**Hand-over after customer visit: soft sensing glove, right hand**

The customer is a workshop that builds measuring gear for climbing coaches and hand clinics. They want a soft glove, worn like a light exoskeleton, that records what the fingers do on a hold or in therapy. It only measures; the wearer's muscles do all the moving. They expect 20 a year, each for one named wearer, so sizes change from glove to glove.

**It must record**
- the bend of all twelve joints of the four fingers, 50 times a second, sent by radio
- the press under each of the four fingertips, from 1 N to 100 N

**The first wearer's hand**
- wrist 63 x 42 mm, palm about 90 mm broad
- fingertips 18, 18, 17 and 15 mm broad, index to little
- knuckles bend from -30 to 90°, middle joints 0 to 110°, end joints -30 to 80°
- the wrist bends 70° each way, 20° toward the thumb and 30° away

**Limits**
- palm and thumb stay bare
- 160 g at most
- hard parts no more than 35 mm above the skin
- nothing further than 90 mm up the forearm from the wrist's axis
- six hours on a charge, from the USB Micro-B leads they already own

**Use**
- Climbing walls are full of steel bolts, which must not upset the readings.
- Wearers lean on rock: 200 N pressed flat against the glove must not harm a battery.
- It gets sweaty. The cloth must be washable, and everything electrical must come off first without cutting a seam.
- The wearer puts it on with the other hand.

---

**What the brief fixes**

Twelve joint angles need a reading on each of twelve finger bones, plus one on the hand as reference. The hard loads are 100 N on one fingertip and 200 N of rock over the battery. The large movements are a closed fist and a wrist bent 70°.

**Reading bones, not joints**

1. *An inertial sensor on each finger bone, and one on the back of the hand.* Each joint angle is the difference between two neighbours. The alternative is a bend strip over each joint. At the index middle joint (radius 10.2 mm, 110°) the skin side lengthens by 10.2 x 1.92 = 20 mm, so every strip would need a sliding guide.

2. *Six-axis sensors without a compass*, because of the steel bolts. The price is drift when a joint's axis stands upright, where gravity says nothing about its angle. How often a known pose must reset it is to be tested.

3. *Two data buses a finger.* The sensor has only two addresses, and each finger has three. Four fingers fill an eight-way multiplexer; the hand's reference takes a spare address. At 400 kHz, thirteen reads of about 0.35 ms take 5 ms of the 20 ms available. A controller module with its own radio, on the main board, sends them on.

4. *Three kinds of 15 x 12 x 1.6 mm FR4 board.* Six wires reach the base board (supply, ground, two buses) and four go on to each further board.

**Force under a fingertip without a thick sole**

5. *A film resistor rated 0.5 to 150 N.* With its backing disc and rubber puck the stack is 0.8 + 0.5 + 1 = 2.3 mm. A button load cell of about 6 mm would lift the finger well off the hold.

6. *A 10 mm puck* keeps the load inside the film's active area.

7. *A 16 x 0.8 mm disc of 304 stainless steel* stops rough rock from bending the film. If it bridges a hollow and rests only on its rim, 100 N gives a moment of 12.3 N·mm/mm, so 6 x 12.3 / 0.8² = 115 MPa, against about 210 MPa proof.

8. *The film lies in the lower leg of a divider*, 3.3 kΩ over 820 Ω on 3.3 V. The input starts at 0.66 V and falls with force, so it can't leave the converter's 0.75 V range. The current stays at 1 mA or less.

**Holding on with a bare palm**

9. *Open harness: caps, elastic rings and a back pad.* A full glove would cover the palm. Each cap is 1.5 mm grip cloth, 27 x 24 mm outside, with a foam cuff that the finger squeezes. Moulded caps would need a tool for each finger and wearer.

10. *6 mm elastic rings*, cut 12% short, hold the base and middle bones.

11. *Skin gel under the hand pad.* The reference sensor must not slide, and a palm strap is ruled out. Nearly 13 cm² of gel should hold about 18 N, against about 8 N from the elastic tethers in a fist. Both are estimates to be tested.

12. *A 38 mm strap round the wrist*, folded back through a wire loop so that one hand can pull it tight. About 10 cm² of hooks should hold 80 N.

**Crossing the wrist**

13. *Two pads with a gap.* A single pad would buckle at 70°. The pads' edges are 42 mm apart. Bent straight back, their bindings keep 1.6 mm between them.

14. *A pleated web* covers the gap. It has 92 mm of cloth; the worst pose, forward and toward the little finger, needs about 86 mm. Two elastic stays run close past the wrist's axis, so they stay taut as the wrist bends forward or back.

**Where the battery goes**

15. *On the forearm.* The electronics case already stands 20 mm above the hand's skin. A guarded cell under it would add 15 mm and its fixing, and pass the 35 mm limit.

16. *A 1,000 mAh cell lying across the arm*, which keeps the pad short. At an estimated 145 mA, nine tenths of it give 900 / 145 = 6.2 hours.

17. *A guard of 35 x 15 x 1.5 mm box tube in 6063-T6*, 44 mm long. Flat rock meets the closed flap first, and its patch presses on 12 mm of the roof's 32 mm span, near the open end. Taking 25 mm of the tube's length as working, freely supported: 200 x (32 / 4 - 12 / 8) / (25 x 1.5² / 6) = 139 MPa, against about 170 MPa proof. The roof sinks about 0.3 mm, and the cell has 1 mm of room, shared with its swelling; a swollen one must be replaced.

**Wires that must not pull**

18. *A loop of slack at each joint*, in fine-stranded silicone wire. Beads of soft adhesive protect the soldered ends. Hook-and-loop keepers grip the sensor leads on every link, so nothing pulls on the film's tail. Ties on the hand pad take the pull off the finger plugs.

19. *Everything electrical peels, slides or unplugs.* Finger boards sit on 12 x 10 mm hook-and-loop patches, and the case on a 30 mm square. A spot of peelable cement holds each sensor in its pocket, which is open at the tip.

**Making 20 a year, each to measure**

- Caps, liners, cuffs, pad layers, web, pouch and flap: laser-cut from flat cloth or foam, then folded, sewn or glued. A new wearer needs only a new outline.
- Backing discs: laser-cut and tumbled. Pucks: cut from rubber sheet.
- Main board's tray and lid: PA12, printed in powder, which allows windows on all four sides without a tool.
- Cell guard: sawn from stock tube and tumbled. Its edges must be smooth, and a cloth sleeve lines it.
- Strap loop: bent from 2.5 mm hard-drawn stainless wire, closed by a sawn and crimped ferrule.
- Boards: FR4, etched and assembled, then varnished against sweat with contacts masked.
- Bought: elastics, hook-and-loop, binding, gel, film sensors, plugs, cell, and four 2 x 8 screws.

**Order of assembly**

1. Close the wire loop and sew it into the strap.
2. Sew each cap while it is empty; glue in its cuff.
3. Sew rings, link strips and tethers.
4. Laminate and bind the pads; sew the arm pad to the strap, and join the hand pad on with web and stays.
5. Sew the flap into the guard's lining, tape the guard down, and sew the pouch over it. Sewing ends here.
6. Wire the finger boards, pour the beads, and press the boards on.
7. Slide the sensors into their pockets from the tip.
8. Plug in the fingers, screw the case shut, and press it on.
9. Slide in the cell, close the flap, and plug the cell in last.
10. Calibrate each force channel against a gauge.

For the wash, the cell, case, sensors and wired finger boards come off in the reverse order.

**Check against the brief**

The wire loops are bare and stand up to about 40 mm off at the knuckles. One caught on a bolt could wrench a finger in a fall, so the glove isn't yet fit for a climbing wall. Before release every loop, the wrist's too, must have a cover that opens for the wash. The model still lacks these covers. Their cut has to be worked out: each must follow its loop as the joint bends, give a bolt no hold, and leave the joint its whole range.

| Target | Verdict |
|---|---|
| Twelve joint angles, 50 a second, by radio | Rate met on paper, 5 ms of 20; angle accuracy and radio link to be tested |
| 1 to 100 N at each fingertip | Film rated 0.5 to 150 N; the cuff's preload and the load that passes beside the puck are to be measured, then accuracy tested |
| Joint and wrist ranges | Missed in a fist: 29 mm caps don't fit side by side on knuckles about 19 mm apart, so they must be narrower; single joints to be tested with the wires and their covers fitted |
| Palm and thumb bare | Met: hand pad on the back, strap and loop 2 mm short of the wrist's axis |
| 160 g | About 130 g estimated, without the wires' covers; to be weighed with them |
| Hard parts within 35 mm | Met: 28 mm at the closed battery flap |
| 90 mm up the forearm | Met: 81 mm, over the binding |
| Six hours | 6.2 hours estimated, a thin margin that a cell aged by 4% loses; the current must drop or the cell grow; to be tested |
| USB Micro-B | Window 8.6 mm high for an 8.5 mm plug grip: too tight for a printed case, so it must grow |
| Steel bolts | Met: no compass |
| No wrenched finger if a bolt catches the glove | Missed: the wire loops are bare |
| 200 N on the battery | Met by calculation for a flat press, 139 of 170 MPa; a sharp stone to be tested |
| Washable, no seam cut | Met for removal; how gel and foam tape stand the wash is to be tested |
| Sweat | Boards varnished; bare contacts and gel on wet skin to be tested |
| Put on with one hand | To be tested |
| 20 a year, made to measure | Met: no moulds or dies |

**Weak spots still open**

- The wire loops are wear parts, and their covers add weight and may stiffen the joints.
- The sensor tails arch over the fingertips, where rock can reach them. They need a cover too, not yet in the model.
- The caps are 29 mm wide over their bands, on knuckles about 19 mm apart. They hold straight fingers roughly 8° apart. In a fist they don't fit side by side at all, so they must be narrower.
- The cap mouths reach 2 to 10 mm past the end joints, so cloth gathers there in a bend. If that stops a joint short of 80°, they must be cut back.
- Film sensors have about 10% hysteresis, which calibration doesn't remove. The customer has yet to say what error is allowed; a smaller one needs another sensor.

design.py (build123d, millimetres) builds the pieces and their assembly, and ends with product, the parts list, where each made piece names the folder of its shop programs. Its other words: bodies: what moves as one, the first standing still; joins: how the copies of a body hold; joints: a tree, each at 0 in the pose drawn; cables: drawn only; order: each copy with the way it comes from, and how far; show: about six seconds of the product at work; stands: false if it is held, hung or bolted down; mounted: what a wall, door or bench holds; prop: only held or worked on; slings: cloth or cord fast to two bodies; bends: pressed aside as the other moves; part_of: the larger machine; in_place: wound, tied or threaded where it sits; yearly: how many are made in a year; spec: the ratings, loads, sizes and flows of such a product; drives: what moves each axis; tools: tool points with their payload. Part 1 of 2:

FILE: design.py
"""Sensing glove, right hand: twelve inertial boards and four fingertip force sensors on elastic."""

import functools
import math
from typing import NamedTuple

from build123d import *

# X points to the thumb, Y out of the back of the hand, Z along the arm.


class Finger(NamedTuple):
    name: str
    knuckle: tuple      # x and z of the knuckle's axes
    lean: float         # from Z toward the thumb
    spread: tuple
    bones: tuple        # knuckle to middle joint, middle joint to end joint: in proportion to the finger's length
    girth: tuple        # radius at knuckle, base ring, middle joint, middle ring and end joint
    base_ring: float    # this and the next three: along the finger from the knuckle
    base_board: float
    middle_ring: float
    tip: float
    cap_length: float
    tip_board: float    # its centre below the cap's tip
    cap_lean: float     # the fingertip's own curve toward the thumb
    link_end: float     # how far the link strip runs on past the middle ring
    link_under: bool    # the link strip passes under the middle ring
    tail: tuple         # the sensor tail's arch: its height over the cap, its centre toward the nail, and the lean of the housing
    pulp: tuple         # breadth and depth of the bare fingertip
    cuff: float         # thickness of the foam that grips it
    tie: tuple          # its wires' tie on the hand pad: across, along, and its lean from Z
    loops: tuple        # the legs of the loops of slack: of all wires over the knuckle, and of the leads over the middle and end joints
    end_loop: float     # the legs of the bus wires' loop over the end joint, which leaves the cross band far from the axis
    lead_colours: tuple


INDEX = Finger("Index", (28, 167), 11, (-28, 12), (45, 30), (9.5, 11, 10.2, 10, 9), 23, 28, 56, 111, 41, 22, 0, 13, True, (9, 10.5, 23),
               (18, 15.5), 4, (30, 172, 11), (16, 5, 7), 12, ("#5b3a8e", "#9aa0a6"))
MIDDLE = Finger("Middle", (8.5, 167), -7, (-18, 22), (50, 31), (9.3, 10, 9.6, 9, 8.7), 27, 32, 57, 117, 46, 25, -3, 5, False, (4, 10.5, 14),
                (18, 15.5), 4, (8, 174, -7), (15, 6, 8), 13, ("#c8502a", "#9aa0a6"))
RING = Finger("Ring", (-10.5, 161), -17, (-15, 25), (44, 27), (9, 9, 8.8, 8.5, 8), 26, 31, 55, 103, 39, 22, 3, 9, False, (11, 8, 28),
              (17, 14.5), 5, (-11, 168, -17), (16, 5, 6), 9, ("#d9c02c", "#c8802a"))
LITTLE = Finger("Little", (-27, 152), -40, (-5, 35), (35, 20), (8.5, 8.5, 8.5, 8.5, 7), 22, 24, 44, 85, 32, 17.5, 11, 11, True, (9, 9, 16),
                (15, 13.5), 6, (-40, 140, -90), (9, 6, 5), 8, ("#b5271f", "#6b3f2a"))
FINGERS = (INDEX, MIDDLE, RING, LITTLE)
KNUCKLE_RANGE, MIDDLE_RANGE, END_RANGE = (-30, 90), (0, 110), (-30, 80)
WRIST_BEND_RANGE, WRIST_SIDE_RANGE = (-70, 70), (-30, 20)

# The wearer's hand. Rows of the palm: z, x from and to, y from and to.
WRIST_Y, WRIST_Z = -6, 83
WRIST_W, WRIST_T, WRIST_R = 63, 42, 19
WRIST_BALL, WRIST_DOME, FOREARM_TOP = 17, 16, 98
FLESH_GAP = 0.05
FINGER_BULGE = 0.7
FLESH_FULLNESS = 2.6
PALM_ROWS = [(83, -21, 29, -24, 12), (90, -30, 35, -28, 14), (97, -34, 38, -29, 15), (105, -38, 41, -28, 16.5), (116, -41, 44, -24, 17),
             (127, -43, 46, -20, 17), (138, -44, 45, -17, 17), (149, -45, 41, -16, 16), (159, -45, 39, -16, 13), (168, -38, 40, -16, 9),
             (176, -28, 40, -15, 6), (182, -19, 40, -13, 4), (187, -10, 32, -10, 2), (190, 0, 20, -6, -1)]
PULP_ROWS = [(25, 1), (16, 1), (11, 0.88), (7.5, 0.62), (5.5, 0.25)]  # of a fingertip: depth below the cap's tip, and its share of the full section
# Rows of the thumb: centre, heading from X, half width, half thickness.
THUMB_ROWS = [((6, -19, 101), 10, 7, 4), ((14, -18, 105), 12, 18, 11), ((28, -17, 110), 16, 24, 16), ((44, -17, 116), 26, 21, 15), ((57, -17, 122), 40, 16, 13),
              ((68, -18, 133), 50, 12.5, 11), ((78, -18, 145), 42, 13, 11), ((90, -18, 152), 28, 11.5, 9.5), ((99, -18, 156), 22, 9.5, 8),
              ((105, -18, 158), 22, 6.5, 5.5), ((108, -18, 159), 22, 2, 2)]

# Elastics, hot-cut from the reel
ELASTIC_T = 1
NARROW_W, NARROW_RIBS = 6, 4
BAND_W, BAND_RIBS = 13, 9
LINK_W, LINK_LAP = 15, 3
RIB_GAP_W, RIB_GAP_DEPTH = 0.3, 0.25  # between the braid's rubber cords
RING_TAKE_IN, TETHER_TAKE_IN, STAY_TAKE_IN = 0.12, 0.1, 0.25  # each is cut so much shorter than it is worn
FOLD_R = 1.5            # centre line of a sharp fold
LEAST_FLAT = 1.1        # between two folds
STRETCH = 0.1           # elastic sinks this far into what it grips or is sewn to
RING_TAB, RING_TAB_TURN, SEAM_GAP = 2, 28, 0.04
TIP_STRIP_PAD, TIP_STRIP_NAIL, TIP_STRIP_X, TIP_STRIP_LEAN = 22, 12.5, 7.4, 10
TIP_STRIP_ROUNDS = ((9, -9), (6, -4))  # on the nail side and on the pad side: radius, and its centre's height
BAND_RISE, BAND_CROWN, BAND_CROWN_R, BAND_END_TURN = 10.5, 6, 4, 62
TACK_TURN, TACK_STITCHES, TACK_PITCH = 48, 4, 3  # the seam at each end of a cross band
TETHER_ROOT, TETHER_SEAM, TETHER_R, TETHER_LOOP = -20, 5, 3, 6  # a closed fist stretches each tether by half

# Caps: a wall in four lengths and one crown, flatlocked edge to edge
CAP_W, CAP_T, CAP_R, CAP_WALL = 27, 24, 7.5, 1.5  # straight to the mouth, where the worn cloth gathers a little
CROWN_W, CROWN_R, CROWN_DEPTH, CROWN_SLOPE = 25, 8, 4.5, 12  # inside; it falls toward the nail
CROWN_SINK = 0.5        # its seam draws it into the wall
CUFF_DEPTH, CUFF_L, CUFF_LEG = 13, 15, 5  # each cuff is squeezed by 20 to 30%

# Force sensor and its pocket
SENSOR_D, SENSOR_T, SENSOR_L = 18.3, 0.5, 60  # FSR 402 outline, to the end of its terminals
SENSOR_DEPTH = 15.5     # of the head below the cap's tip
TAIL_W, TAIL_T, TAIL_ROOT_R, TAIL_ROOT_DEPTH, TAIL_ARCH_R = 6, 0.4, 6, 4, 9.5
HOUSING_W, HOUSING_T, HOUSING_L, HOUSING_GRIP = 7.2, 2.8, 12, 3
SLEEVE_L, SLEEVE_LAP, SLEEVE_WALL = 6, 1.5, 0.3
TERMINAL_PITCH = 2.54   # the FSR 402's two terminals
DISC_D, DISC_T = 16, 0.8  # 115 MPa under a fingertip's 100 N
PUCK_D, PUCK_T = 10, 1
LINER_T, LINER_W, LINER_TONGUE_W, LINER_FLOOR, LINER_LENGTH = 0.5, 21.4, 12, 25.5, 28
POCKET_T = DISC_T + SENSOR_T + PUCK_T - STRETCH  # the liner is stretched over the puck

# Finger boards on hook-and-loop patches
IMU_W, IMU_L, IMU_T, IMU_R = 12, 15, 1.6, 1
WIRE_PITCH, WIRE_HOLE, WIRE_ROW = 1.5, 0.6, 6.2
PATCH_W, PATCH_L, LOOP_T, HOOK_BASE, HOOK_H = 12, 10, 1.5, 0.5, 1.5
HOOK_PITCH, HOOK_SIZE = 1.6, 0.6
BUS_WIRE_D, LEAD_D = 0.8, 1  # the leads are the thickest that a JST GH contact takes
RELIEF_W, RELIEF_L, RELIEF_H, RELIEF_SLOPE = 10.6, 2.6, 2.4, 15  # soft adhesive over each row of joints, higher than the solder wicks
WRAP_T, KEEPER_L, TIE_L = 0.6, 4, 5  # hook-and-loop wraps that grip the wires, and open for the wash
KEEPER_BACK, KEEPER_INSET, TIE_PITCH = 3, 2, 1.1  # behind a patch's middle; inside a cap's mouth; of the wires in a tie
MIDDLE_LOOP = 13        # the legs of the bus wires' narrower loop over the middle joint
WIRE_BEND_R, LEAD_BEND_R = (3.2 * d for d in (BUS_WIRE_D, LEAD_D))
CELL_LEAD_D, CELL_CORD_D, CELL_CORD_BOW, CELL_CORD_Y = 1, 3, 20, 34  # three leads in a braided sleeve
CORD_TIE_U, CORD_TIE_Z, CORD_TIE_X = -24, 50, -2  # on the arm pad, and on the lid's rear wall

# Back pads: flat in the middle, with wings that curve round the hand
PAD_Y, PAD_FLAT, PAD_R = 16.9, 16, 60
LINING_T, CORE_T, COVER_T = 1, 3, 1
PAD_T = LINING_T + CORE_T + COVER_T
HAND_PAD_Z = 109        # it clears the arm pad with the wrist bent right back
HAND_PAD = ((-37, HAND_PAD_Z), (35, HAND_PAD_Z), (39, 136), (42, 176), (2, 177), (-23, 166), (-44, 152), (-42, 122))
SKIN_PAD, SKIN_PAD_T = ((-27, 114.5), (27, 114.5), (27, 144), (6, 144), (-27, 128)), 1  # 13 cm2 of gel bear 18 N; a fist pulls with about 8
ARM_EDGES = (-32, 35)
ARM_ENDS = (5, 67)
ARM_PAD = ((ARM_EDGES[0], ARM_ENDS[0]), (ARM_EDGES[1], ARM_ENDS[0]), (ARM_EDGES[1], ARM_ENDS[1]), (ARM_EDGES[0], ARM_ENDS[1]))
PAD_CORNER, PAD_STATIONS = 8, 6
BINDING_T, BINDING_LEG = 0.6, 5
WEB_W, WEB_T, WEB_X = 66, 0.5, 3
PLEATS, PLEAT_Z, PLEAT_PITCH, PLEAT_H = 4, 69, 8, 8.5  # they unfold as the wrist bends forward and sideways
STAY_LAP = 5
RADIAL_STAY, ULNAR_STAY = (38.8, 116, PAD_T / 2, 15), (-31, 111, -BINDING_T, -75)  # their ends on the hand pad: across, along, height and twist
STAY_TWIST = ((0, 0), (0.25, 0), (0.55, 0.3), (0.8, 0.6), (1, 1))  # shares of a stay's length and of its twist
PULL_TAB_L, PULL_TAB_U, PULL_TAB_Z = 19, -39, 153  # from its root on the binding
STITCH_D, STITCH_PITCH, STITCHES, STITCH_Z = 0.8, 4.5, 10, 13.5
SEAM_STITCHES, SEAM_PITCH, PAD_SEAM = 12, 3, ((36, 134), (38.5, 170))  # black thread, on the strap and under the hand pad's edge

# Wrist strap
STRAP_W, STRAP_T, STRAP_Z = 38, 2, 59  # 38 mm loop tape, with a tail of hook tape
HOOK_TURN, HOOK_SINK = 75, 0.3  # the tail's hooks bite into the pile so far round the wrist: 10 cm2, which bear about 80 N
FREE_BAR_X, SEWN_BAR_ANGLE = 14, 45  # the loop's two bars: on the wrist's front, and round its corner on the thumb side
STRAP_TAB_L, STRAP_TAB_T, STRAP_SEAMS = 19, 1, (-6, 4, 7)
LOOP_WIRE, LOOP_R, LOOP_PLAY, LOOP_BUTT = 2.5, 3.75, 0.5, 0.2
FERRULE_D, FERRULE_BORE, FERRULE_L = 3.6, 2.6, 16

# Main board, plugs and cell
MAIN_W, MAIN_L, MAIN_T, MAIN_R, MAIN_Z = 50, 45, 1.6, 2, 131
SCREW_HOLE, SCREW_INSET = 2.2, 3
USB_V, SWITCH_V = -6, -6  # along the board's two side edges
LAMPS, BOOT_BUTTON = ((-17.7, -0.4), (18.2, -3)), (0.5, 0.2)
SOCKET_W, SOCKET_D, SOCKET_H, SOCKET_WALL, PLUG_PITCH, PLUG_WAYS = 13.25, 4.05, 4.25, 0.6, 1.25, 8  # JST GH, side entry
SOCKET_SIDE, PLUG_L, PLUG_PLAY, PLUG_BARB = 0.95, 5.7, 0.05, 0.4
SOCKET_U, SOCKET_V = MAIN_W / 2 - 0.8, MAIN_L / 2 - 0.8
SOCKET_SEATS = [(-SOCKET_U, 9, -90), (-8, SOCKET_V, 180), (8, SOCKET_V, 180), (SOCKET_U, 9, 90)]  # middle of the mouth, and its turn
CELL_SOCKET_SEAT, CELL_SOCKET, CELL_PLUG_PITCH, CELL_PLUG_L = (13.5, -SOCKET_V, 0), (9.9, 6, 5.5), 2, 6.85  # JST PH, side entry
CELL_W, CELL_T, CELL_L, CELL_Z = 30, 8, 40, 23  # size 803040, lying across the arm, out of reach of the bent hand

# The main board's case, which peels off the hand pad with all the wiring
CASE_WALL, CASE_PLAY, CASE_SEAM = 1.5, 0.5, 0.2
CASE_W, CASE_L, CASE_R = (size + k * (CASE_WALL + CASE_PLAY) for size, k in ((MAIN_W, 2), (MAIN_L, 2), (MAIN_R, 1)))
TRAY_FLOOR, TRAY_POST, TRAY_POST_D, HEAD_SEAT_D, HEAD_SEAT = 1.2, 1.4, 6, 4.2, 1
LID_ROOM, LID_ROOF, LID_EDGE_R, BOSS_D, PILOT_D, PEEP_D = 6, 2, 2, 4.8, 1.6, 1.5
PILLAR, PILLAR_D = (-4.3, 0.6), 3  # props the roof's middle on the board, over a post of the tray
USB_WINDOW, SWITCH_WINDOW = (12, 5.6), (8, 5.5)  # the first for a USB Micro-B plug's 10.6 x 8.5 grip
SCREW_D, SCREW_L, SCREW_HEAD_D, SCREW_HEAD_H = 2, 8, 3.8, 1.66  # pan-head screw for plastics
CASE_TAPE_W, CASE_TAPE_T = 30, 1  # 9 cm2 of thin hook and loop bear about 70 N in shear

GUARD_W, GUARD_H, GUARD_L, GUARD_T, GUARD_R, GUARD_LINING = 35, 15, 44, 1.5, 2, 0.5
GUARD_Y = PAD_Y + PAD_T + BINDING_T + GUARD_H / 2  # level with the binding, on a bed of foam tape
GUARD_TAPE_L = 28
POUCH_T, POUCH_FOLD_R, POUCH_FOOT, POUCH_SEAM, POUCH_HEM = 1, 2, 29, 31, 5
POUCH_EAR = (34, 43)    # its edge on the thumb side, at the far end and at the wrist
POUCH_TOP = GUARD_Y + (GUARD_H + POUCH_T) / 2
POUCH_HALF = (GUARD_W + POUCH_T) / 2 - FOLD_R  # between its two skirts
FLAP_W, FLAP_PATCH_X, FLAP_GRIP, FLAP_TAB = 12, -12, 10, 8.5
CELL_Y = GUARD_Y - GUARD_H / 2 + GUARD_T + GUARD_LINING + POUCH_T + CELL_T / 2  # on the flap, with 1 mm of room to swell

# A climber's grips: bend of the knuckle, the middle joint and the end joint
FLAT_HAND, OPEN_GRIP, HALF_CRIMP, FULL_CRIMP, PINCH = (0, 0, 0), (5, 35, 50), (5, 80, 15), (20, 90, -15), (55, 10, 5)


# ---------------------------------------------------------------- paths and sections

def wrapped(*rounds):
    """A tape's centre line past rounds (x, y, radius): a positive radius turns left, and the ends have none."""
    runs = []
    for (x0, y0, r0), (x1, y1, r1) in zip(rounds, rounds[1:]):
        heading = math.atan2(y1 - y0, x1 - x0) - math.asin((r1 - r0) / math.hypot(x1 - x0, y1 - y0))
        left = Vector(-math.sin(heading), math.cos(heading))
        runs.append(Edge.make_line(Vector(x0, y0) - left * r0, Vector(x1, y1) - left * r1))
    edges = [runs[0]]
    for before, after in zip(runs, runs[1:]):
        edges += [Edge.make_tangent_arc(before @ 1, before % 1, after @ 0), after]
    return edges


def folded(radius, *corners):
    """A tape's centre line through corners (x, y), each rounded."""
    rounds = []
    for a, b, c in zip(*(map(Vector, corners[k:]) for k in range(3))):
        come, go = (b - a).normalized(), (c - b).normalized()
        centre = b + (go - come).normalized() * (radius / math.cos(math.radians(come.get_angle(go)) / 2))
        rounds.append((centre.X, centre.Y, math.copysign(radius, come.cross(go).Z)))
    return wrapped((*corners[0], 0), *rounds, (*corners[-1], 0))


def path_length(path):
    return sum(edge.length for edge in path)


def rib_lines(width, ribs):
    """Where the furrows between an elastic's ribs lie across it."""
    return [width * (k / ribs - 0.5) for k in range(1, ribs)]


def tape(path, width, thick, ribs=1):
    """A tape along a path in XY, as wide as Z; the ribs are on the right of the path."""
    start = Plane(path[0] @ 0, x_dir=(0, 0, 1), z_dir=path[0] % 0)
    with BuildPart() as part:
        with BuildSketch(start) as section:
            Rectangle(width, thick)
            if ribs > 1:
                with Locations(*[(u, thick / 2) for u in rib_lines(width, ribs)]):
                    Rectangle(RIB_GAP_W, 2 * RIB_GAP_DEPTH, mode=Mode.SUBTRACT)
        sweep(section.sketch, Wire(path))
    return part.part


def oval(z, x0, x1, y0, y1, fullness=2):
    """A rounded section of flesh."""
    swell = lambda v: math.copysign(abs(v) ** (2 / fullness), v)
    turns = [math.radians(a) for a in range(9, 360, 18)]
    points = [((x0 + x1 + (x1 - x0) * swell(math.cos(a))) / 2, (y0 + y1 + (y1 - y0) * swell(math.sin(a))) / 2, z) for a in turns]
    return Face(Wire([Edge.make_spline(points, periodic=True, parameters=list(range(len(points) + 1)))]))


def pad_frame(u, z, height):
    """The plane that touches the pad at u across and z along its flat pattern, at a height over its inner face."""
    turn = math.copysign(max(abs(u) - PAD_FLAT, 0), u) / (PAD_R + height)
    out = Vector(math.sin(turn), math.cos(turn), 0)
    centre = Vector(max(-PAD_FLAT, min(PAD_FLAT, u)), PAD_Y - PAD_R, z)
    return Plane(centre + out * (PAD_R + height), x_dir=(out.Y, -out.X, 0), z_dir=out)


def pad_path(height, half=50):
    """The pad's section at a height over its inner face, from the thumb side."""
    ends = [pad_frame(u, 0, height).origin for u in (half, PAD_FLAT, -PAD_FLAT, -half)]
    return [Edge.make_tangent_arc(ends[1], (1, 0, 0), ends[0]), Edge.make_line(ends[1], ends[2]), Edge.make_tangent_arc(ends[2], (-1, 0, 0), ends[3])]


@functools.cache
def pad_pattern(outline):
    with BuildSketch() as pattern:
        Polygon(*outline, align=None)
        fillet(pattern.vertices(), PAD_CORNER)
    return pattern.face()


# ---------------------------------------------------------------- places

def along(f, s, y=0):
    """A point of a finger: Z along it from the knuckle, Y out of its back."""
    return Location((f.knuckle[0], 0, f.knuckle[1]), (0, f.lean, 0)) * Pos(0, y, s)


def mouth(f):
    return f.tip - f.cap_length


def cap_shift(f):
    """The cap's pad side lies on the link strip, so on a thin finger it stands further out at the back."""
    return CAP_T / 2 - CAP_WALL - f.girth[3] - ELASTIC_T * (not f.link_under) + 2 * STRETCH


def at_fingertip(f):
    return along(f, sum(f.bones)) * Rot(0, f.cap_lean, 0)


def at_cap(f):
    return at_fingertip(f) * Pos(0, cap_shift(f), f.tip - sum(f.bones))


FACING_BACK = Plane(origin=(0, 0, 0), x_dir=(-1, 0, 0), z_dir=(0, 1, 0)).location
SIDEWAYS = Plane.YZ.location
POCKET_Y = CAP_WALL - CAP_T / 2
BOARD_HEIGHT = LOOP_T + HOOK_H + HOOK_BASE
MAIN_SEAT = Pos(0, PAD_Y + PAD_T, MAIN_Z) * FACING_BACK
TRAY_PLACE = MAIN_SEAT * Pos(0, 0, 2 * CASE_TAPE_T)
MAIN_PLACE = TRAY_PLACE * Pos(0, 0, TRAY_FLOOR + TRAY_POST)
LID_PLACE = MAIN_PLACE * Pos(0, 0, MAIN_T)
CROWN_PLANE = Plane(origin=(0, 0, -CROWN_DEPTH), x_dir=(1, 0, 0), z_dir=(0, -1, 0)).rotated((-CROWN_SLOPE, 0, 0))
GUARD_PLACE = Location((0, GUARD_Y, CELL_Z), (0, -90, 0))  # Z runs to the guard's mouth
CELL_PLACE = Location((CELL_L / 2, CELL_Y, CELL_Z), (0, -90, 0))
FLAP_SEAT = Pos(FLAP_PATCH_X, POUCH_TOP + POUCH_T / 2, CELL_Z) * FACING_BACK * Rot(0, 0, 90)


def tether_level(f, k):
    """A tether's centre line over a ring, which its seam draws it into."""
    return f.girth[k] + 1.5 * ELASTIC_T - 2 * STRETCH


def seats(f):
    """Where the three loop patches lie: on the tether over each ring, and on the cap over the nail."""
    return [along(f, f.base_board, tether_level(f, 1) + ELASTIC_T / 2) * FACING_BACK,
            along(f, f.middle_ring, tether_level(f, 3) + ELASTIC_T / 2) * FACING_BACK,
            at_cap(f) * Pos(0, CAP_T / 2, -f.tip_board) * FACING_BACK]


def board_place(f, k):
    return seats(f)[k] * Pos(0, 0, BOARD_HEIGHT)


def pocket_place(f, height):
    return at_cap(f) * Pos(0, POCKET_Y + height, -SENSOR_DEPTH) * FACING_BACK


def base_ring_place(f):
    return along(f, f.base_ring) * Rot(0, 0, RING_TAB_TURN)


def middle_ring_place(f):
    return along(f, f.middle_ring) * Rot(0, 0, RING_TAB_TURN / 2)


def link_radius(f):
    return f.girth[3] - STRETCH + ELASTIC_T * (-0.5 if f.link_under else 1.5)


def link_length(f):
    return mouth(f) + LINK_LAP - f.middle_ring + f.link_end


def link_place(f):
    """A strip that lies over its ring leans in, to enter the cap."""
    lean = 0 if f.link_under else math.degrees(math.atan(ELASTIC_T / (mouth(f) - f.middle_ring)))
    return along(f, f.middle_ring, -link_radius(f)) * Rot(-lean, 0, 0) * Pos(0, 0, link_length(f) / 2 - f.link_end)


def tip_strip_place(f, side):
    return at_cap(f) * Pos(side * TIP_STRIP_X, 0, 0) * Rot(0, side * TIP_STRIP_LEAN, 0) * SIDEWAYS


def band_place(f):
    return at_cap(f) * Pos(0, 0, BAND_W / 2 - f.cap_length)


def housing_place(f):
    """Z runs from the housing's mouth to its wires."""
    end = tail_path(f)[-1]
    return at_cap(f) * SIDEWAYS * Plane(end @ 1 - (end % 1) * HOUSING_GRIP, x_dir=(0, 0, 1), z_dir=end % 1).location


def socket_place(seat):
    """The mouth looks along -Y."""
    return MAIN_PLACE * Pos(seat[0], seat[1], MAIN_T) * Rot(0, 0, seat[2])


# ---------------------------------------------------------------- the wearer's hand

@functools.cache
def arm_body(more=0):
    with BuildPart() as arm:
        with BuildSketch():
            with Locations((0, WRIST_Y)):
                RectangleRounded(WRIST_W + 2 * more, WRIST_T + 2 * more, WRIST_R + more)
        extrude(amount=FOREARM_TOP + more)
        fillet(arm.faces().sort_by(Axis.Z)[-1].edges(), WRIST_DOME + more)
    return arm.part


def make_forearm():
    with BuildPart() as forearm:
        add(arm_body())
        with Locations((0, WRIST_Y, WRIST_Z)):
            Sphere(WRIST_BALL + FLESH_GAP, mode=Mode.SUBTRACT)
    return forearm.part


def make_joint_ball(radius):
    with BuildPart() as ball:
        Sphere(radius)
    return ball.part


def phalanx(rows, more=0):
    """Flesh round a bone, from rows of (radius, place), with a ball at its end."""
    root, (end, length) = rows[0][0] + more, rows[-1]
    with BuildPart() as flesh:
        with BuildSketch(Plane.XZ):
            with BuildLine():
                Spline(*[(r + more, s) for r, s in rows], tangents=[(0, 1), (0, 1)])
                RadiusArc((end + more, length), (0, length + end + more), -end - more)
                Polyline((0, length + end + more), (0, 0), (root, 0))
            make_face()
        revolve(axis=Axis.Z)
    return flesh.part


def base_rows(f):
    knuckle, ring, joint = f.girth[:3]
    free = f.bones[0] - f.base_ring
    bulge = [(ring + FINGER_BULGE, f.base_ring + 0.45 * free)] if ring > joint else []
    return [(knuckle, 0), (ring, f.base_ring - NARROW_W), (ring, f.base_ring), *bulge, (joint, f.bones[0])]


def dent(f, start):
    """Where the middle ring presses the link strip into the flesh, for a bone that starts there."""
    r = link_radius(f) - ELASTIC_T / 2
    with BuildPart() as room:
        with BuildSketch(Plane.XZ):
            with Locations((r, f.middle_ring - f.link_end - start)):
                Rectangle(4 * ELASTIC_T, link_length(f), align=(Align.MIN, Align.MIN))
        revolve(axis=Axis.Z, revolution_arc=2 * link_angle(f))
    return Rot(0, 0, -90 - link_angle(f)) * room.part


def make_base_phalanx(f):
    flesh, room = phalanx(base_rows(f)), dent(f, 0)
    with BuildPart() as part:
        add(flesh)
        Sphere(f.girth[0] + FLESH_GAP, mode=Mode.SUBTRACT)
        if f.link_under:
            add(room, mode=Mode.SUBTRACT)
    return part.part


def make_middle_phalanx(f):
    joint, ring, end = f.girth[2:]
    flesh, room = phalanx([(joint, 0), (ring, f.middle_ring - f.bones[0]), (end, f.bones[1])]), dent(f, f.bones[0])
    with BuildPart() as part:
        add(flesh)
        Sphere(joint + FLESH_GAP, mode=Mode.SUBTRACT)
        if f.link_under:
            add(room, mode=Mode.SUBTRACT)
    return part.part


def make_fingertip(f):
    """An adult's, with its pad on the liner."""
    r, top, (w, t) = f.girth[4], f.tip - sum(f.bones), f.pulp
    pad = cap_shift(f) + POCKET_Y + POCKET_T + LINER_T
    sections = [oval(0, -r, r, -r, r), *(oval(top - depth, -k * w / 2, k * w / 2, pad + (1 - k) * t / 3, pad + (1 + 2 * k) * t / 3) for depth, k in PULP_ROWS)]
    with BuildPart() as part:
        loft(sections, ruled=True)
        Sphere(r + 2 * FLESH_GAP, mode=Mode.SUBTRACT)
    return part.part


def tether_bed(f):
    """Where the knuckle tether presses into the back of the hand."""
    under = [(y - ELASTIC_T / 2, s) for y, s in knuckle_tether_corners(f)[2:]]
    with BuildPart() as bed:
        with BuildSketch(Plane.YZ):
            Polygon(*under, (2 * PAD_Y, under[-1][1]), (2 * PAD_Y, under[0][1]), align=None)
        extrude(amount=NARROW_W / 2 + FLESH_GAP, both=True)
    return bed.part


def make_palm():
    # The thumb carries nothing, and is one with the palm
    palm = [oval(*row, FLESH_FULLNESS) for row in PALM_ROWS]
    thumb = [Plane(centre, x_dir=(0, 1, 0), z_dir=(math.cos(math.radians(a)), 0, math.sin(math.radians(a)))) * oval(0, -t, t, -w, w) for centre, a, w, t in THUMB_ROWS]
    arm = arm_body(FLESH_GAP)
    roots = [along(f, 0) * phalanx(base_rows(f), 2 * FLESH_GAP) for f in FINGERS]
    beds = [*(along(f, 0) * tether_bed(f) for f in FINGERS), pad_layer(SKIN_PAD, -SKIN_PAD_T, PAD_T)]
    with BuildPart() as part:
        loft(palm)
        loft(thumb)
        add([arm, *beds], mode=Mode.SUBTRACT)
        with Locations((0, WRIST_Y, WRIST_Z)):
            Sphere(WRIST_BALL + FLESH_GAP, mode=Mode.SUBTRACT)
        for f, root in zip(FINGERS, roots):
            add(root, mode=Mode.SUBTRACT)
            with Locations(along(f, 0)):
                Sphere(f.girth[0] + 3 * FLESH_GAP, mode=Mode.SUBTRACT)
            with Locations(along(f, f.base_ring + NARROW_W / 2)):
                Cylinder(f.girth[1] + 1.5 * ELASTIC_T, 2 * NARROW_W + 2 * FLESH_GAP, mode=Mode.SUBTRACT)
    return part.part


# ---------------------------------------------------------------- caps

def cap_room(length):
    """The inside of a cap, whose tip is at z = 0."""
    with BuildPart() as room:
        with BuildSketch():
            RectangleRounded(CAP_W - 2 * CAP_WALL, CAP_T - 2 * CAP_WALL, CAP_R - CAP_WALL)
        extrude(amount=-length)
        with BuildSketch(CROWN_PLANE):
            RectangleRounded(CROWN_W, 2 * length, CROWN_R, align=(Align.CENTER, Align.MAX))
        extrude(amount=CAP_T, both=True, mode=Mode.INTERSECT)
    return room.part


def cap_path():
    """Round the finger, from the seam on the nail side."""
    x, y = (CAP_W - CAP_WALL) / 2, (CAP_T - CAP_WALL) / 2
    return folded(CAP_R - CAP_WALL / 2, (-SEAM_GAP / 2, y), (-x, y), (-x, -y), (x, -y), (x, y), (SEAM_GAP / 2, y))


def cap_inside(f):
    """The wall's inner face, open at its seam."""
    wall = Shell([face for face in cap_room(f.cap_length).faces() if abs(face.normal_at().Z) < 0.01])
    return wall - Solid.make_box(SEAM_GAP, CAP_T, f.tip, Plane((-SEAM_GAP / 2, 0, -f.tip)))


def crown_inside():
    """It stops at the liner, so that the sensor's pocket is open at the tip."""
    room = cap_room(CAP_W).split(Plane.ZX.offset(POCKET_Y + POCKET_T + LINER_T))
    return Shell([face for face in room.faces() if face.normal_at().Z > 0.01])


def make_cap(f):
    inside = cap_inside(f)
    with BuildPart() as cap:
        for face in inside.faces():
            thicken(face, amount=CAP_WALL)
    return cap.part


def make_cap_crown():
    inside = crown_inside()
    with BuildPart() as crown:
        for face in inside.faces():
            thicken(face, amount=CAP_WALL)
    return crown.part


def cuff_path(thick):
    """Up one flank of the fingertip, over the nail and down the other."""
    outside = CAP_W / 2 - CAP_WALL + STRETCH
    r, y = outside - thick / 2, STRETCH - POCKET_Y - outside
    return wrapped((r, y - CUFF_LEG, 0), (0, y, r), (-r, y - CUFF_LEG, 0))


def make_cuff(f):
    """Foam, at its free size: its bore is 2 to 3 under the fingertip's breadth, and it holds the finger's pad on the puck."""
    return tape(cuff_path(f.cuff), CUFF_L, f.cuff)


def tip_strip_path():
    y = (CAP_T + ELASTIC_T) / 2 - STRETCH
    (nail, nail_z), (pad, pad_z) = TIP_STRIP_ROUNDS
    return wrapped((y, -TIP_STRIP_NAIL, 0), (y - nail, nail_z, nail), (pad - y, pad_z, pad), (-y, -TIP_STRIP_PAD, 0))


def make_tip_strip():
    return tape(tip_strip_path(), NARROW_W, ELASTIC_T, NARROW_RIBS)


def cross_band_path():
    """From the cap's pad side, up its flank, over the wires and down again."""
    x, y, r = CAP_W / 2 - CAP_R, CAP_T / 2 - CAP_R, CAP_R + ELASTIC_T / 2 - STRETCH
    top = CAP_T / 2 + BAND_RISE + ELASTIC_T / 2 - BAND_CROWN_R
    a = math.radians(BAND_END_TURN)
    end = (x + r * math.cos(a) - LEAST_FLAT * math.sin(a), -y - r * math.sin(a) - LEAST_FLAT * math.cos(a))
    return wrapped((*end, 0), (x, -y, r), (x, y, r), (BAND_CROWN, top, BAND_CROWN_R), (-BAND_CROWN, top, BAND_CROWN_R), (-x, y, r), (-x, -y, r), (-end[0], end[1], 0))


def make_cross_band():
    return tape(cross_band_path(), BAND_W, ELASTIC_T, BAND_RIBS)


def tack_place(f, side):
    corner = Pos(side * (CAP_W / 2 - CAP_R), CAP_R - CAP_T / 2, -TACK_STITCHES * TACK_PITCH / 2)
    return band_place(f) * corner * Rot(0, 0, side * (90 - TACK_TURN)) * Pos(0, STRETCH - CAP_R - ELASTIC_T, 0)


def liner_path():
    # From its seam on the cap's pad side, over the puck as far as its middle: the sensor's pocket
    y = POCKET_Y + POCKET_T + LINER_T / 2
    return folded(FOLD_R, (POCKET_Y, -LINER_LENGTH), (y, -LINER_FLOOR), (y, -SENSOR_DEPTH))


def liner_panel():
    """The pocket's inner wall, across the finger and up from the fold, with the crown's shoulders."""
    top = -CROWN_DEPTH - (POCKET_Y + POCKET_T) * math.tan(math.radians(CROWN_SLOPE))
    with BuildSketch() as panel:
        Rectangle(LINER_W, top - (liner_path()[-1] @ 0).Y, align=(Align.CENTER, Align.MIN))
        fillet(panel.vertices().group_by(Axis.Y)[-1], CROWN_R - CAP_WALL)
    return panel.face()


def make_cap_liner():
    tongue, panel = tape(liner_path(), LINER_TONGUE_W, LINER_T), liner_panel()
    with BuildPart() as liner:
        add(tongue)
        extrude(Plane(liner_path()[-1] @ 0, x_dir=(0, 0, 1), z_dir=(-1, 0, 0)) * panel, amount=LINER_T / 2, both=True)
    return liner.part


def make_backing_disc():
    with BuildPart() as disc:
        with BuildSketch():
            Circle(DISC_D / 2)
        extrude(amount=DISC_T)
    return disc.part


def make_puck():
    with BuildPart() as puck:
        with BuildSketch():
            Circle(PUCK_D / 2)
        extrude(amount=PUCK_T)
    return puck.part


def tail_path(f):
    """From the head, out of the pocket's mouth and over the cap's tip into the housing."""
    y = POCKET_Y + DISC_T + SENSOR_T / 2
    root = (y + TAIL_ROOT_R, -TAIL_ROOT_DEPTH, -TAIL_ROOT_R)
    height, centre, lean = f.tail
    z, a = height - TAIL_ARCH_R, math.radians(lean)

    def with_end(run):
        end = (centre + TAIL_ARCH_R * math.cos(a) + run * math.sin(a), z + TAIL_ARCH_R * math.sin(a) - run * math.cos(a), 0)
        return wrapped((y, -SENSOR_DEPTH, 0), root, (centre, z, -TAIL_ARCH_R), end)
    arch = path_length(with_end(HOUSING_GRIP)[:-1])
    return with_end(SENSOR_L - SENSOR_D / 2 - arch)


def make_force_sensor(f):
    path = tail_path(f)
    tail = tape(path, TAIL_W, TAIL_T)
    with BuildPart() as sensor:
        add(tail)
        with BuildSketch(Plane(path[0] @ 0, z_dir=(1, 0, 0))):
            Circle(SENSOR_D / 2)
        extrude(amount=SENSOR_T / 2, both=True)
    return sensor.part


def make_tail_housing():
    with BuildPart() as housing:
        with BuildSketch():
            RectangleRounded(HOUSING_W, HOUSING_T, 0.4)
        extrude(amount=HOUSING_L)
        with BuildSketch():
            Rectangle(TAIL_W, TAIL_T)
        extrude(amount=HOUSING_GRIP, mode=Mode.SUBTRACT)
        with BuildSketch(Plane.XY.offset(HOUSING_L)):
            with GridLocations(TERMINAL_PITCH, 0, 2, 1):
                Circle(LEAD_D / 2 + 0.1)
        extrude(amount=HOUSING_GRIP - HOUSING_L - 0.5, mode=Mode.SUBTRACT)
    return housing.part


def make_shrink_sleeve():
    def section(z, w, t):
        with BuildSketch(Plane.XY.offset(z)) as sketch:
            RectangleRounded(w, t, 0.4 + (t - HOUSING_T) / 2 if w >= HOUSING_W else t / 2.2)
        return sketch.sketch.face()
    rows = [(0, HOUSING_W, HOUSING_T), (SLEEVE_LAP, HOUSING_W, HOUSING_T), (SLEEVE_L, 2 * LEAD_D + 0.4, LEAD_D + 0.2)]
    outside = [section(z, w + 2 * SLEEVE_WALL, t + 2 * SLEEVE_WALL) for z, w, t in rows]
    inside = [section(*row) for row in rows]
    with BuildPart() as sleeve:
        loft(outside, ruled=True)
        loft(inside, ruled=True, mode=Mode.SUBTRACT)
    return sleeve.part


# ---------------------------------------------------------------- rings, link strips and tethers

def ring_path(bore):
    """Round the finger, with both ends turned out along X and sewn together."""
    r, y = (bore + ELASTIC_T) / 2 - STRETCH, (ELASTIC_T + SEAM_GAP) / 2
    x = math.sqrt((r + FOLD_R) ** 2 + LEAST_FLAT ** 2 - (y + FOLD_R) ** 2)
    return wrapped((x + RING_TAB, y, 0), (x, y + FOLD_R, -FOLD_R), (0, 0, r), (x, -y - FOLD_R, -FOLD_R), (x + RING_TAB, -y, 0))


def make_ring(bore):
    return tape(ring_path(bore), NARROW_W, ELASTIC_T, NARROW_RIBS)


def link_angle(f):
    """How far round the finger each half of the link strip goes."""
    return math.degrees(LINK_W / 2 / link_radius(f))


def link_path(f):
    r = link_radius(f)
    return [Edge.make_circle(r, Plane.XY.shift_origin((0, r)), -90 - link_angle(f), -90 + link_angle(f))]


def make_link_strip(f):
    """Curved round the finger's pad side; its middle line is the Z axis."""
    return tape(link_path(f), link_length(f), ELASTIC_T)


def knuckle_tether_corners(f):
    # From the base ring, in under the pad's binding and over the knuckle to its seam on the lining
    level = lambda s, height: pad_frame(abs(along(f, s).position.X) + NARROW_W / 3, 0, height).origin.Y - ELASTIC_T / 2
    ring, binding, lining = tether_level(f, 1), level(NARROW_W, -BINDING_T), level(TETHER_ROOT, STRETCH)
    return [(ring, f.base_ring), (ring, f.base_ring - NARROW_W + 1), (binding, f.base_ring - 2 * NARROW_W), (binding, 0),
            (lining, TETHER_ROOT + TETHER_SEAM), (lining, TETHER_ROOT)]


def knuckle_tether_path(f):
    return folded(TETHER_R, *knuckle_tether_corners(f))


def finger_tether_path(f):
    """From the middle ring to the base ring, with a loop of slack between the two boards."""
    base, middle, between = tether_level(f, 1), tether_level(f, 3), (f.middle_ring + f.base_board) / 2
    return wrapped((middle, f.middle_ring + PATCH_L / 2, 0), (middle + FOLD_R, between + 2 * FOLD_R, FOLD_R), (base + TETHER_LOOP - FOLD_R, between, -FOLD_R),
                   (base + FOLD_R, between - 2 * FOLD_R, FOLD_R), (base, f.base_ring, 0))


def make_knuckle_tether(f):
    return tape(knuckle_tether_path(f), NARROW_W, ELASTIC_T)


def make_finger_tether(f):
    return tape(finger_tether_path(f), NARROW_W, ELASTIC_T)


# ---------------------------------------------------------------- finger boards

def wire_holes(count, row):
    """Plated holes for the wires: row -1 is toward the wrist."""
    return [((k - (count - 1) / 2) * WIRE_PITCH, row * WIRE_ROW) for k in range(count)]


def imu_board(wires_in, wires_out):
    with BuildPart() as board:
        with BuildSketch():
            RectangleRounded(IMU_W, IMU_L, IMU_R)
            with Locations(*wire_holes(wires_in, -1), *wire_holes(wires_out, 1)):
                Circle(WIRE_HOLE / 2, mode=Mode.SUBTRACT)
        extrude(amount=IMU_T)
    return board.part


def make_base_board():
    return imu_board(6, 4)


def make_middle_board():
    return imu_board(4, 4)


def make_tip_board():
    return imu_board(4, 0)


def make_strain_relief():
    with BuildPart() as bead:
        with BuildSketch():
            SlotOverall(RELIEF_W, RELIEF_L)
        extrude(amount=RELIEF_H, taper=RELIEF_SLOPE)
        with BuildSketch():
            Rectangle(5 * WIRE_PITCH + BUS_WIRE_D, BUS_WIRE_D)
        extrude(amount=RELIEF_H, mode=Mode.SUBTRACT)
    return bead.part


def relief_places(f):
    return [board_place(f, k) * Pos(0, row * WIRE_ROW, IMU_T) for k, row in ((0, -1), (0, 1), (1, -1), (1, 1), (2, -1))]


def wrap(width, height, length):
    """Hook-and-loop tape, closed round wires that run along Y."""
    with BuildPart() as band:
        with BuildSketch(Plane.XZ):
            RectangleRounded(width + 2 * WRAP_T, height + 2 * WRAP_T, height / 4 + WRAP_T)
            RectangleRounded(width, height, height / 4, mode=Mode.SUBTRACT)
        extrude(amount=length / 2, both=True)
    return band.part


def make_lead_keeper():
    return wrap(2 * LEAD_D, LEAD_D - STRETCH, KEEPER_L)


def make_loom_tie():
    return wrap(PLUG_WAYS * TIE_PITCH, BUS_WIRE_D, TIE_L)


def make_cord_tie():
    return wrap(CELL_CORD_D - STRETCH, CELL_CORD_D - STRETCH, TIE_L)

def keeper_place(f, k):
    """On the thumb side: two on the loop patches' edges, and the last on the cap, under the cross band."""
    across = PATCH_W / 2 + LEAD_D + WRAP_T - STRETCH
    if k < 2:
        return seats(f)[k] * Pos(-across, -KEEPER_BACK, LOOP_T / 2)
    return seats(f)[k] * Pos(-across, f.tip_board - f.cap_length + KEEPER_INSET + KEEPER_L / 2, LEAD_D / 2 + WRAP_T - 3 * STRETCH)


def on_pad(u, z, lean, height):
    """Y runs along the pad at that lean from Z, and Z out of its face."""
    return pad_frame(u, z, height).location * Rot(0, 0, 180 + lean)


def loom_tie_place(f):
    return on_pad(*f.tie, PAD_T + BINDING_T + WRAP_T + BUS_WIRE_D / 2 - STRETCH)


def cord_tie_places():
    stand = CELL_CORD_D / 2 + WRAP_T - STRETCH
    return [on_pad(CORD_TIE_U, CORD_TIE_Z, 0, PAD_T + stand), LID_PLACE * Pos(-CORD_TIE_X, -CASE_L / 2 - stand - STRETCH / 2, CELL_SOCKET[2] / 2) * Rot(0, 0, -90)]


def make_loop_patch():
    with BuildPart() as patch:
        with BuildSketch():
            RectangleRounded(PATCH_W, PATCH_L, 1)
        extrude(amount=LOOP_T)
    return patch.part


def make_hook_patch():
    with BuildPart() as patch:
        with BuildSketch(Plane.XY.offset(HOOK_H)):
            RectangleRounded(PATCH_W, PATCH_L, 1)
        extrude(amount=HOOK_BASE)
        with BuildSketch():
            with GridLocations(HOOK_PITCH, HOOK_PITCH, int(PATCH_W / HOOK_PITCH), int(PATCH_L / HOOK_PITCH)):
                Rectangle(HOOK_SIZE, HOOK_SIZE)
        extrude(amount=HOOK_H)
    return patch.part


# ---------------------------------------------------------------- back pad

def pad_stations(outline, height):
    """For each side and corner of a pad, planes square to its edge: X points inward, Y out of the pad's face."""
    runs = []
    for edge in pad_pattern(outline).outer_wire().order_edges():
        runs.append([])
        for k in range(PAD_STATIONS + 1):
            here, heading = edge @ (k / PAD_STATIONS), edge % (k / PAD_STATIONS)
            frame = pad_frame(here.X, here.Y, height)
            ahead = frame.x_dir * heading.X + Vector(0, 0, heading.Y)
            runs[-1].append(Plane(frame.origin, x_dir=ahead.cross(frame.z_dir), z_dir=-ahead))
    return runs


def pad_layer(outline, height, thick):
    """A flat pattern, laid on the pad's curve."""
    rim = [[plane.origin - plane.y_dir * (thick / 2) for plane in run] for run in pad_stations(outline, height + thick / 2)]
    shadow = Solid.extrude(Face(Wire([Edge.make_spline([(p.X, 0, p.Z) for p in run]) for run in rim])), (0, 2 * PAD_Y, 0))
    faces = [(Face.extrude(piece, (0, 0, 200)) & shadow).faces()[0] for piece in pad_path(height)]
    with BuildPart() as layer:
        for face in faces:
            thicken(face, amount=math.copysign(thick, face.normal_at().Y))
    return layer.part


def make_pad_lining(outline):
    return pad_layer(outline, 0, LINING_T)


def make_pad_core(outline):
    return pad_layer(outline, LINING_T, CORE_T)


def make_pad_cover(outline):
    return pad_layer(outline, LINING_T + CORE_T, COVER_T)


def make_pad_binding(outline):
    """Folded tape all round a pad."""
    with BuildSketch() as fold:
        with Locations((BINDING_LEG, 0)):
            SlotCenterToCenter(2 * BINDING_LEG, PAD_T + 2 * BINDING_T)
            SlotCenterToCenter(2 * BINDING_LEG, PAD_T, mode=Mode.SUBTRACT)
        split(bisect_by=Plane.YZ.offset(BINDING_LEG), keep=Keep.BOTTOM)
    runs = [[plane * fold.face() for plane in run] for run in pad_stations(outline, PAD_T / 2)]
    with BuildPart() as binding:
        for sections in runs:
            loft(sections, clean=False)
    return binding.part


def make_skin_pad():
    """Sticks the hand pad, and so the reference IMU, to the back of the hand."""
    return pad_layer(SKIN_PAD, -SKIN_PAD_T, SKIN_PAD_T)


def web_path():
    """From binding to binding, in pleats, so that it never pulls or pushes the hand pad."""
    y = PAD_Y + PAD_T + BINDING_T + WEB_T / 2 - STRETCH
    folds = [(y + PLEAT_H - FOLD_R, PLEAT_Z + k * PLEAT_PITCH / 2, FOLD_R) if k % 2 else (y + FOLD_R, PLEAT_Z + k * PLEAT_PITCH / 2, -FOLD_R) for k in range(2 * PLEATS + 1)]
    return wrapped((y, ARM_ENDS[1] - BINDING_LEG, 0), *folds, (y, HAND_PAD_Z + BINDING_LEG, 0))


def make_wrist_web():
    return tape(web_path(), WEB_W, WEB_T)


def stay_run(u, z, height):
    """From the strap's side to the hand pad's binding. On the thumb side the strap lies double."""
    x = WRIST_W / 2 + STRAP_T * (2 if u > 0 else 1) + ELASTIC_T / 4
    start = Vector(math.copysign(x, u), WRIST_Y - NARROW_W / 2, STRAP_Z + STRAP_W / 2 - STAY_LAP)
    return Edge.make_line(start, pad_frame(u, z, height).origin)


def make_wrist_stay(u, z, height, twist):
    run = stay_run(u, z, height)
    with BuildPart() as band:
        for share, turn in STAY_TWIST:
            with BuildSketch(Plane(run @ share, x_dir=Vector(1, 0, 0).cross(run % 0), z_dir=run % 0)):
                Rectangle(NARROW_W, ELASTIC_T, rotation=turn * twist)
        loft(ruled=True)
    return band.part


def stitches(count, pitch):
    """A running stitch along Z that stands out toward -Y."""
    with BuildPart() as thread:
        with BuildSketch(Plane.YZ):
            Rectangle(STITCH_D / 4, count * pitch, align=(Align.MIN, Align.MIN))
            with Locations(*[(-STITCH_D / 4, (k + 0.5) * pitch) for k in range(count)]):
                SlotOverall(0.8 * pitch, STITCH_D, rotation=90)
        extrude(amount=STITCH_D / 2, both=True)
    return thread.part


def make_edge_stitching():
    return stitches(STITCHES, STITCH_PITCH)


def make_seam_stitching():
    return stitches(SEAM_STITCHES, SEAM_PITCH)


def make_bar_tack():
    return stitches(TACK_STITCHES, TACK_PITCH)


def stitching_place(u):
    """On the binding's roll, between its edge and the side toward the arm."""
    edge = pad_frame(u, STITCH_Z, PAD_T / 2)
    out = (edge.x_dir * math.copysign(1, u) - edge.z_dir).normalized()
    return Plane(edge.origin + out * (PAD_T / 2 + BINDING_T - 0.02), x_dir=Vector(0, 0, 1).cross(out), z_dir=(0, 0, 1)).location


def seam_places():
    """Three rows on the strap's tab, one beside its sewn bar, and one under the hand pad's edge."""
    half = SEAM_STITCHES * SEAM_PITCH / 2
    row = lambda at, out: Plane(at - Vector(0, 0, half), x_dir=Vector(0, 0, 1).cross(out), z_dir=(0, 0, 1)).location
    tab, run = Plane(strap_tab_place()), strap_path()[-3]
    out = (run % 0).cross(Vector(0, 0, 1))
    start, end = (pad_frame(u, z, -BINDING_T) for u, z in PAD_SEAM)
    return [*(row(tab.from_local_coords((x, 0, STRAP_TAB_T)), tab.z_dir) for x in STRAP_SEAMS), row(run @ 0 + out * (STRAP_T / 2) + Vector(0, WRIST_Y, STRAP_Z), out),
            Plane(start.origin, x_dir=start.z_dir.cross(end.origin - start.origin), z_dir=end.origin - start.origin).location]


def make_pull_tab():
    with BuildPart() as tab:
        with BuildSketch():
            RectangleRounded(PULL_TAB_L, NARROW_W, 1.5)
        extrude(amount=ELASTIC_T)
    return tab.part


def pull_tab_place():
    seam = pad_frame(PULL_TAB_U - BINDING_LEG / 2, PULL_TAB_Z, PAD_T + BINDING_T - STRETCH)
    return seam.location * Pos((BINDING_LEG - PULL_TAB_L) / 2, 0, 0)


def pad_slope(u, height):
    """The y, for any x, of a line that touches the pad at u on either side."""
    frame = pad_frame(u, 0, height)
    return lambda x: frame.origin.Y + (abs(x) - frame.origin.X) * frame.x_dir.Y / frame.x_dir.X


def make_cell_guard():
    """Closed above, below and toward the wrist; the cell slides in from the little finger's side."""
    with BuildPart() as guard:
        with BuildSketch():
            RectangleRounded(GUARD_W, GUARD_H, GUARD_R)
            RectangleRounded(GUARD_W - 2 * GUARD_T, GUARD_H - 2 * GUARD_T, GUARD_R - GUARD_T, mode=Mode.SUBTRACT)
        extrude(amount=GUARD_L / 2, both=True)
    return guard.part


def make_guard_tape():
    with BuildPart() as bed:
        with BuildSketch():
            Rectangle(2 * PAD_FLAT, GUARD_TAPE_L)
        extrude(amount=BINDING_T)
    return bed.part


def guard_lining_path():
    x, y = ((size - GUARD_LINING) / 2 - GUARD_T for size in (GUARD_W, GUARD_H))
    return folded(2 * GUARD_LINING, (-x, -SEAM_GAP / 2), (-x, -y), (x, -y), (x, y), (-x, y), (-x, SEAM_GAP / 2))


def make_guard_lining():
    """Cloth between the metal and the cell's soft foil."""
    return tape(guard_lining_path(), GUARD_L, GUARD_LINING)


def pouch_path():
    """From its seam on the thumb side's binding, up the guard's end and over its roof."""
    seam = pad_slope(POUCH_SEAM, PAD_T + BINDING_T + POUCH_T / 2)
    wing = lambda x: (x, seam(x))
    return folded(POUCH_FOLD_R, wing(POUCH_EAR[1]), wing(POUCH_FOOT), (GUARD_L / 2 + POUCH_FOLD_R, POUCH_TOP), (-GUARD_L / 2, POUCH_TOP))


def skirt_paths():
    """Down the guard's two walls: onto the binding at the far end, and to a hem on the cover toward the wrist."""
    start, wall, cover = POUCH_HALF - LEAST_FLAT, POUCH_HALF + FOLD_R, PAD_Y + PAD_T
    return [folded(FOLD_R, (POUCH_TOP, -start), (POUCH_TOP, -wall), (cover + BINDING_T - STRETCH, -wall)),
            folded(FOLD_R, (POUCH_TOP, start), (POUCH_TOP, wall), (cover + POUCH_T / 2, wall), (cover + POUCH_T / 2, wall + POUCH_HEM))]


def pouch_corners():
    """The pouch's outline on the thumb side, in x and z from its middle: an ear runs on toward the wrist."""
    ear = ARM_ENDS[1] - CELL_Z
    return [(POUCH_EAR[0], -POUCH_HALF), (POUCH_EAR[1], ear), (POUCH_SEAM, ear), (POUCH_SEAM, POUCH_HALF)]


def make_cell_pouch():
    """Its middle lies at z = 0."""
    cover = tape(pouch_path(), 2 * (ARM_ENDS[1] - CELL_Z), POUCH_T)
    skirts = [SIDEWAYS * tape(path, GUARD_L, POUCH_T) for path in skirt_paths()]
    with BuildPart() as pouch:
        add(cover)
        with BuildSketch(Plane.XZ):
            Polygon(*pouch_corners(), (-GUARD_L, POUCH_HALF), (-GUARD_L, -POUCH_HALF), align=None)
        extrude(amount=-2 * POUCH_TOP, mode=Mode.INTERSECT)
        add(skirts)
    return pouch.part


def flap_path():
    """Sewn to the lining's floor at the guard's mouth. Its outer end runs up across the mouth onto a hook-and-loop patch, and shuts the cell in.
    Its inner end runs round the cell and back, and hangs free behind the outer one: a tab that draws the cell out."""
    inside, top = GUARD_H / 2 - GUARD_T - GUARD_LINING - POUCH_T / 2, POUCH_TOP + POUCH_T + BOARD_HEIGHT
    far, near, tab = (GUARD_L - POUCH_T) / 2 - 0.2, -GUARD_L / 2 - POUCH_T, (POUCH_T - GUARD_L) / 2
    return folded(FOLD_R, (tab, GUARD_Y + inside - FLAP_TAB), (tab, GUARD_Y + inside), (far, GUARD_Y + inside), (far, GUARD_Y - inside), (near, GUARD_Y - inside),
                  (near, top), (FLAP_PATCH_X + PATCH_L / 2 + FLAP_GRIP, top))


def make_cell_flap():
    return tape(flap_path(), FLAP_W, POUCH_T)


# ---------------------------------------------------------------- wrist strap

STRAP_FOLD = 1.5 * STRAP_T
WRIST_CORNER = (WRIST_W / 2 - WRIST_R, WRIST_T / 2 - WRIST_R)


def loop_bars():
    """Centres of the wire loop's two bars, about the wrist's middle."""
    r, a = WRIST_R + STRAP_T / 2 + STRAP_FOLD, math.radians(SEWN_BAR_ANGLE)
    return Vector(FREE_BAR_X, STRETCH - WRIST_CORNER[1] - r), Vector(WRIST_CORNER[0] + r * math.sin(a), -WRIST_CORNER[1] - r * math.cos(a))


def strap_run():
    """From the free end, back through the loop, round the wrist, and through the loop again to the sewn end."""
    x, y = WRIST_CORNER
    inner, outer = WRIST_R + STRAP_T / 2 - STRETCH, WRIST_R + 1.5 * STRAP_T - STRETCH + SEAM_GAP
    free, sewn = loop_bars()
    bite = outer - HOOK_SINK
    end = Vector(-LEAST_FLAT, -bite).rotate(Axis.Z, -HOOK_TURN) - Vector(x, y)
    return wrapped((end.X, end.Y, 0), (-x, -y, bite), (free.X, free.Y, STRAP_FOLD), (-x, -y, -inner), (-x, y, -inner), (x, y, -inner),
                   (x, -y, -inner), (sewn.X, sewn.Y, STRAP_FOLD), (x, -y, outer), (x + outer, y, 0))


def splice():
    """Under the tab's middle, where the hook tape meets the loop tape."""
    run = strap_run()[2]
    return run @ 1 - (run % 1) * (STRAP_TAB_L / 2)


def hook_path():
    run = strap_run()
    return [*run[:2], Edge.make_line(run[2] @ 0, splice())]


def strap_path():
    run = strap_run()
    return [Edge.make_line(splice(), run[2] @ 1), *run[3:]]


def make_wrist_strap():
    """Loop tape, with its pile away from the skin."""
    return tape(strap_path(), STRAP_W, STRAP_T)


def make_strap_hook():
    """Hook tape, folded back so that its hooks face the pile."""
    return tape(hook_path(), STRAP_W, STRAP_T)


def make_strap_tab():
    with BuildPart() as tab:
        with BuildSketch():
            Rectangle(STRAP_TAB_L, STRAP_W)
        extrude(amount=STRAP_TAB_T)
    return tab.part


def strap_tab_place():
    heading = strap_run()[2] % 1
    return Pos(0, WRIST_Y, STRAP_Z) * Plane(splice(), x_dir=heading, z_dir=heading.cross(Vector(0, 0, 1))).location * Pos(0, 0, STRAP_T / 2)


def loop_size():
    """Between the wire's centre lines: across the bars, and along them."""
    free, sewn = loop_bars()
    return (sewn - free).length, STRAP_W + LOOP_WIRE + 2 * LOOP_PLAY


def loop_path():
    """The wire's ends meet in the middle of the bar that is sewn in."""
    x, y = (v / 2 for v in loop_size())
    return folded(LOOP_R, (x, LOOP_BUTT / 2), (x, y), (-x, y), (-x, -y), (x, -y), (x, -LOOP_BUTT / 2))


def make_strap_loop():
    path = loop_path()
    with BuildPart() as loop:
        with BuildSketch(Plane(path[0] @ 0, z_dir=path[0] % 0)) as wire:
            Circle(LOOP_WIRE / 2)
        sweep(wire.sketch, Wire(path))
    return loop.part


def make_loop_ferrule():
    """Crimped over the wire's two ends, so that the strap can't pull the loop open."""
    with BuildPart() as ferrule:
        with BuildSketch():
            Circle(FERRULE_D / 2)
            Circle(FERRULE_BORE / 2, mode=Mode.SUBTRACT)
        extrude(amount=FERRULE_L / 2, both=True)
    return ferrule.part


def strap_loop_place():
    free, sewn = loop_bars()
    return Pos(0, WRIST_Y, STRAP_Z) * Plane((free + sewn) / 2, x_dir=sewn - free, z_dir=(sewn - free).cross(Vector(0, 0, 1))).location


# ---------------------------------------------------------------- main board, plugs and cell

def screw_holes():
    return [(i * (MAIN_W / 2 - SCREW_INSET), j * (MAIN_L / 2 - SCREW_INSET)) for i in (-1, 1) for j in (-1, 1)]


def make_main_board():
    with BuildPart() as board:
        with BuildSketch():
            RectangleRounded(MAIN_W, MAIN_L, MAIN_R)
            with Locations(*screw_holes()):
                Circle(SCREW_HOLE / 2, mode=Mode.SUBTRACT)
        extrude(amount=MAIN_T)
    return board.part


def make_case_tape():
    with BuildPart() as patch:
        with BuildSketch():
            RectangleRounded(CASE_TAPE_W, CASE_TAPE_W, CASE_R)
        extrude(amount=CASE_TAPE_T)
    return patch.part
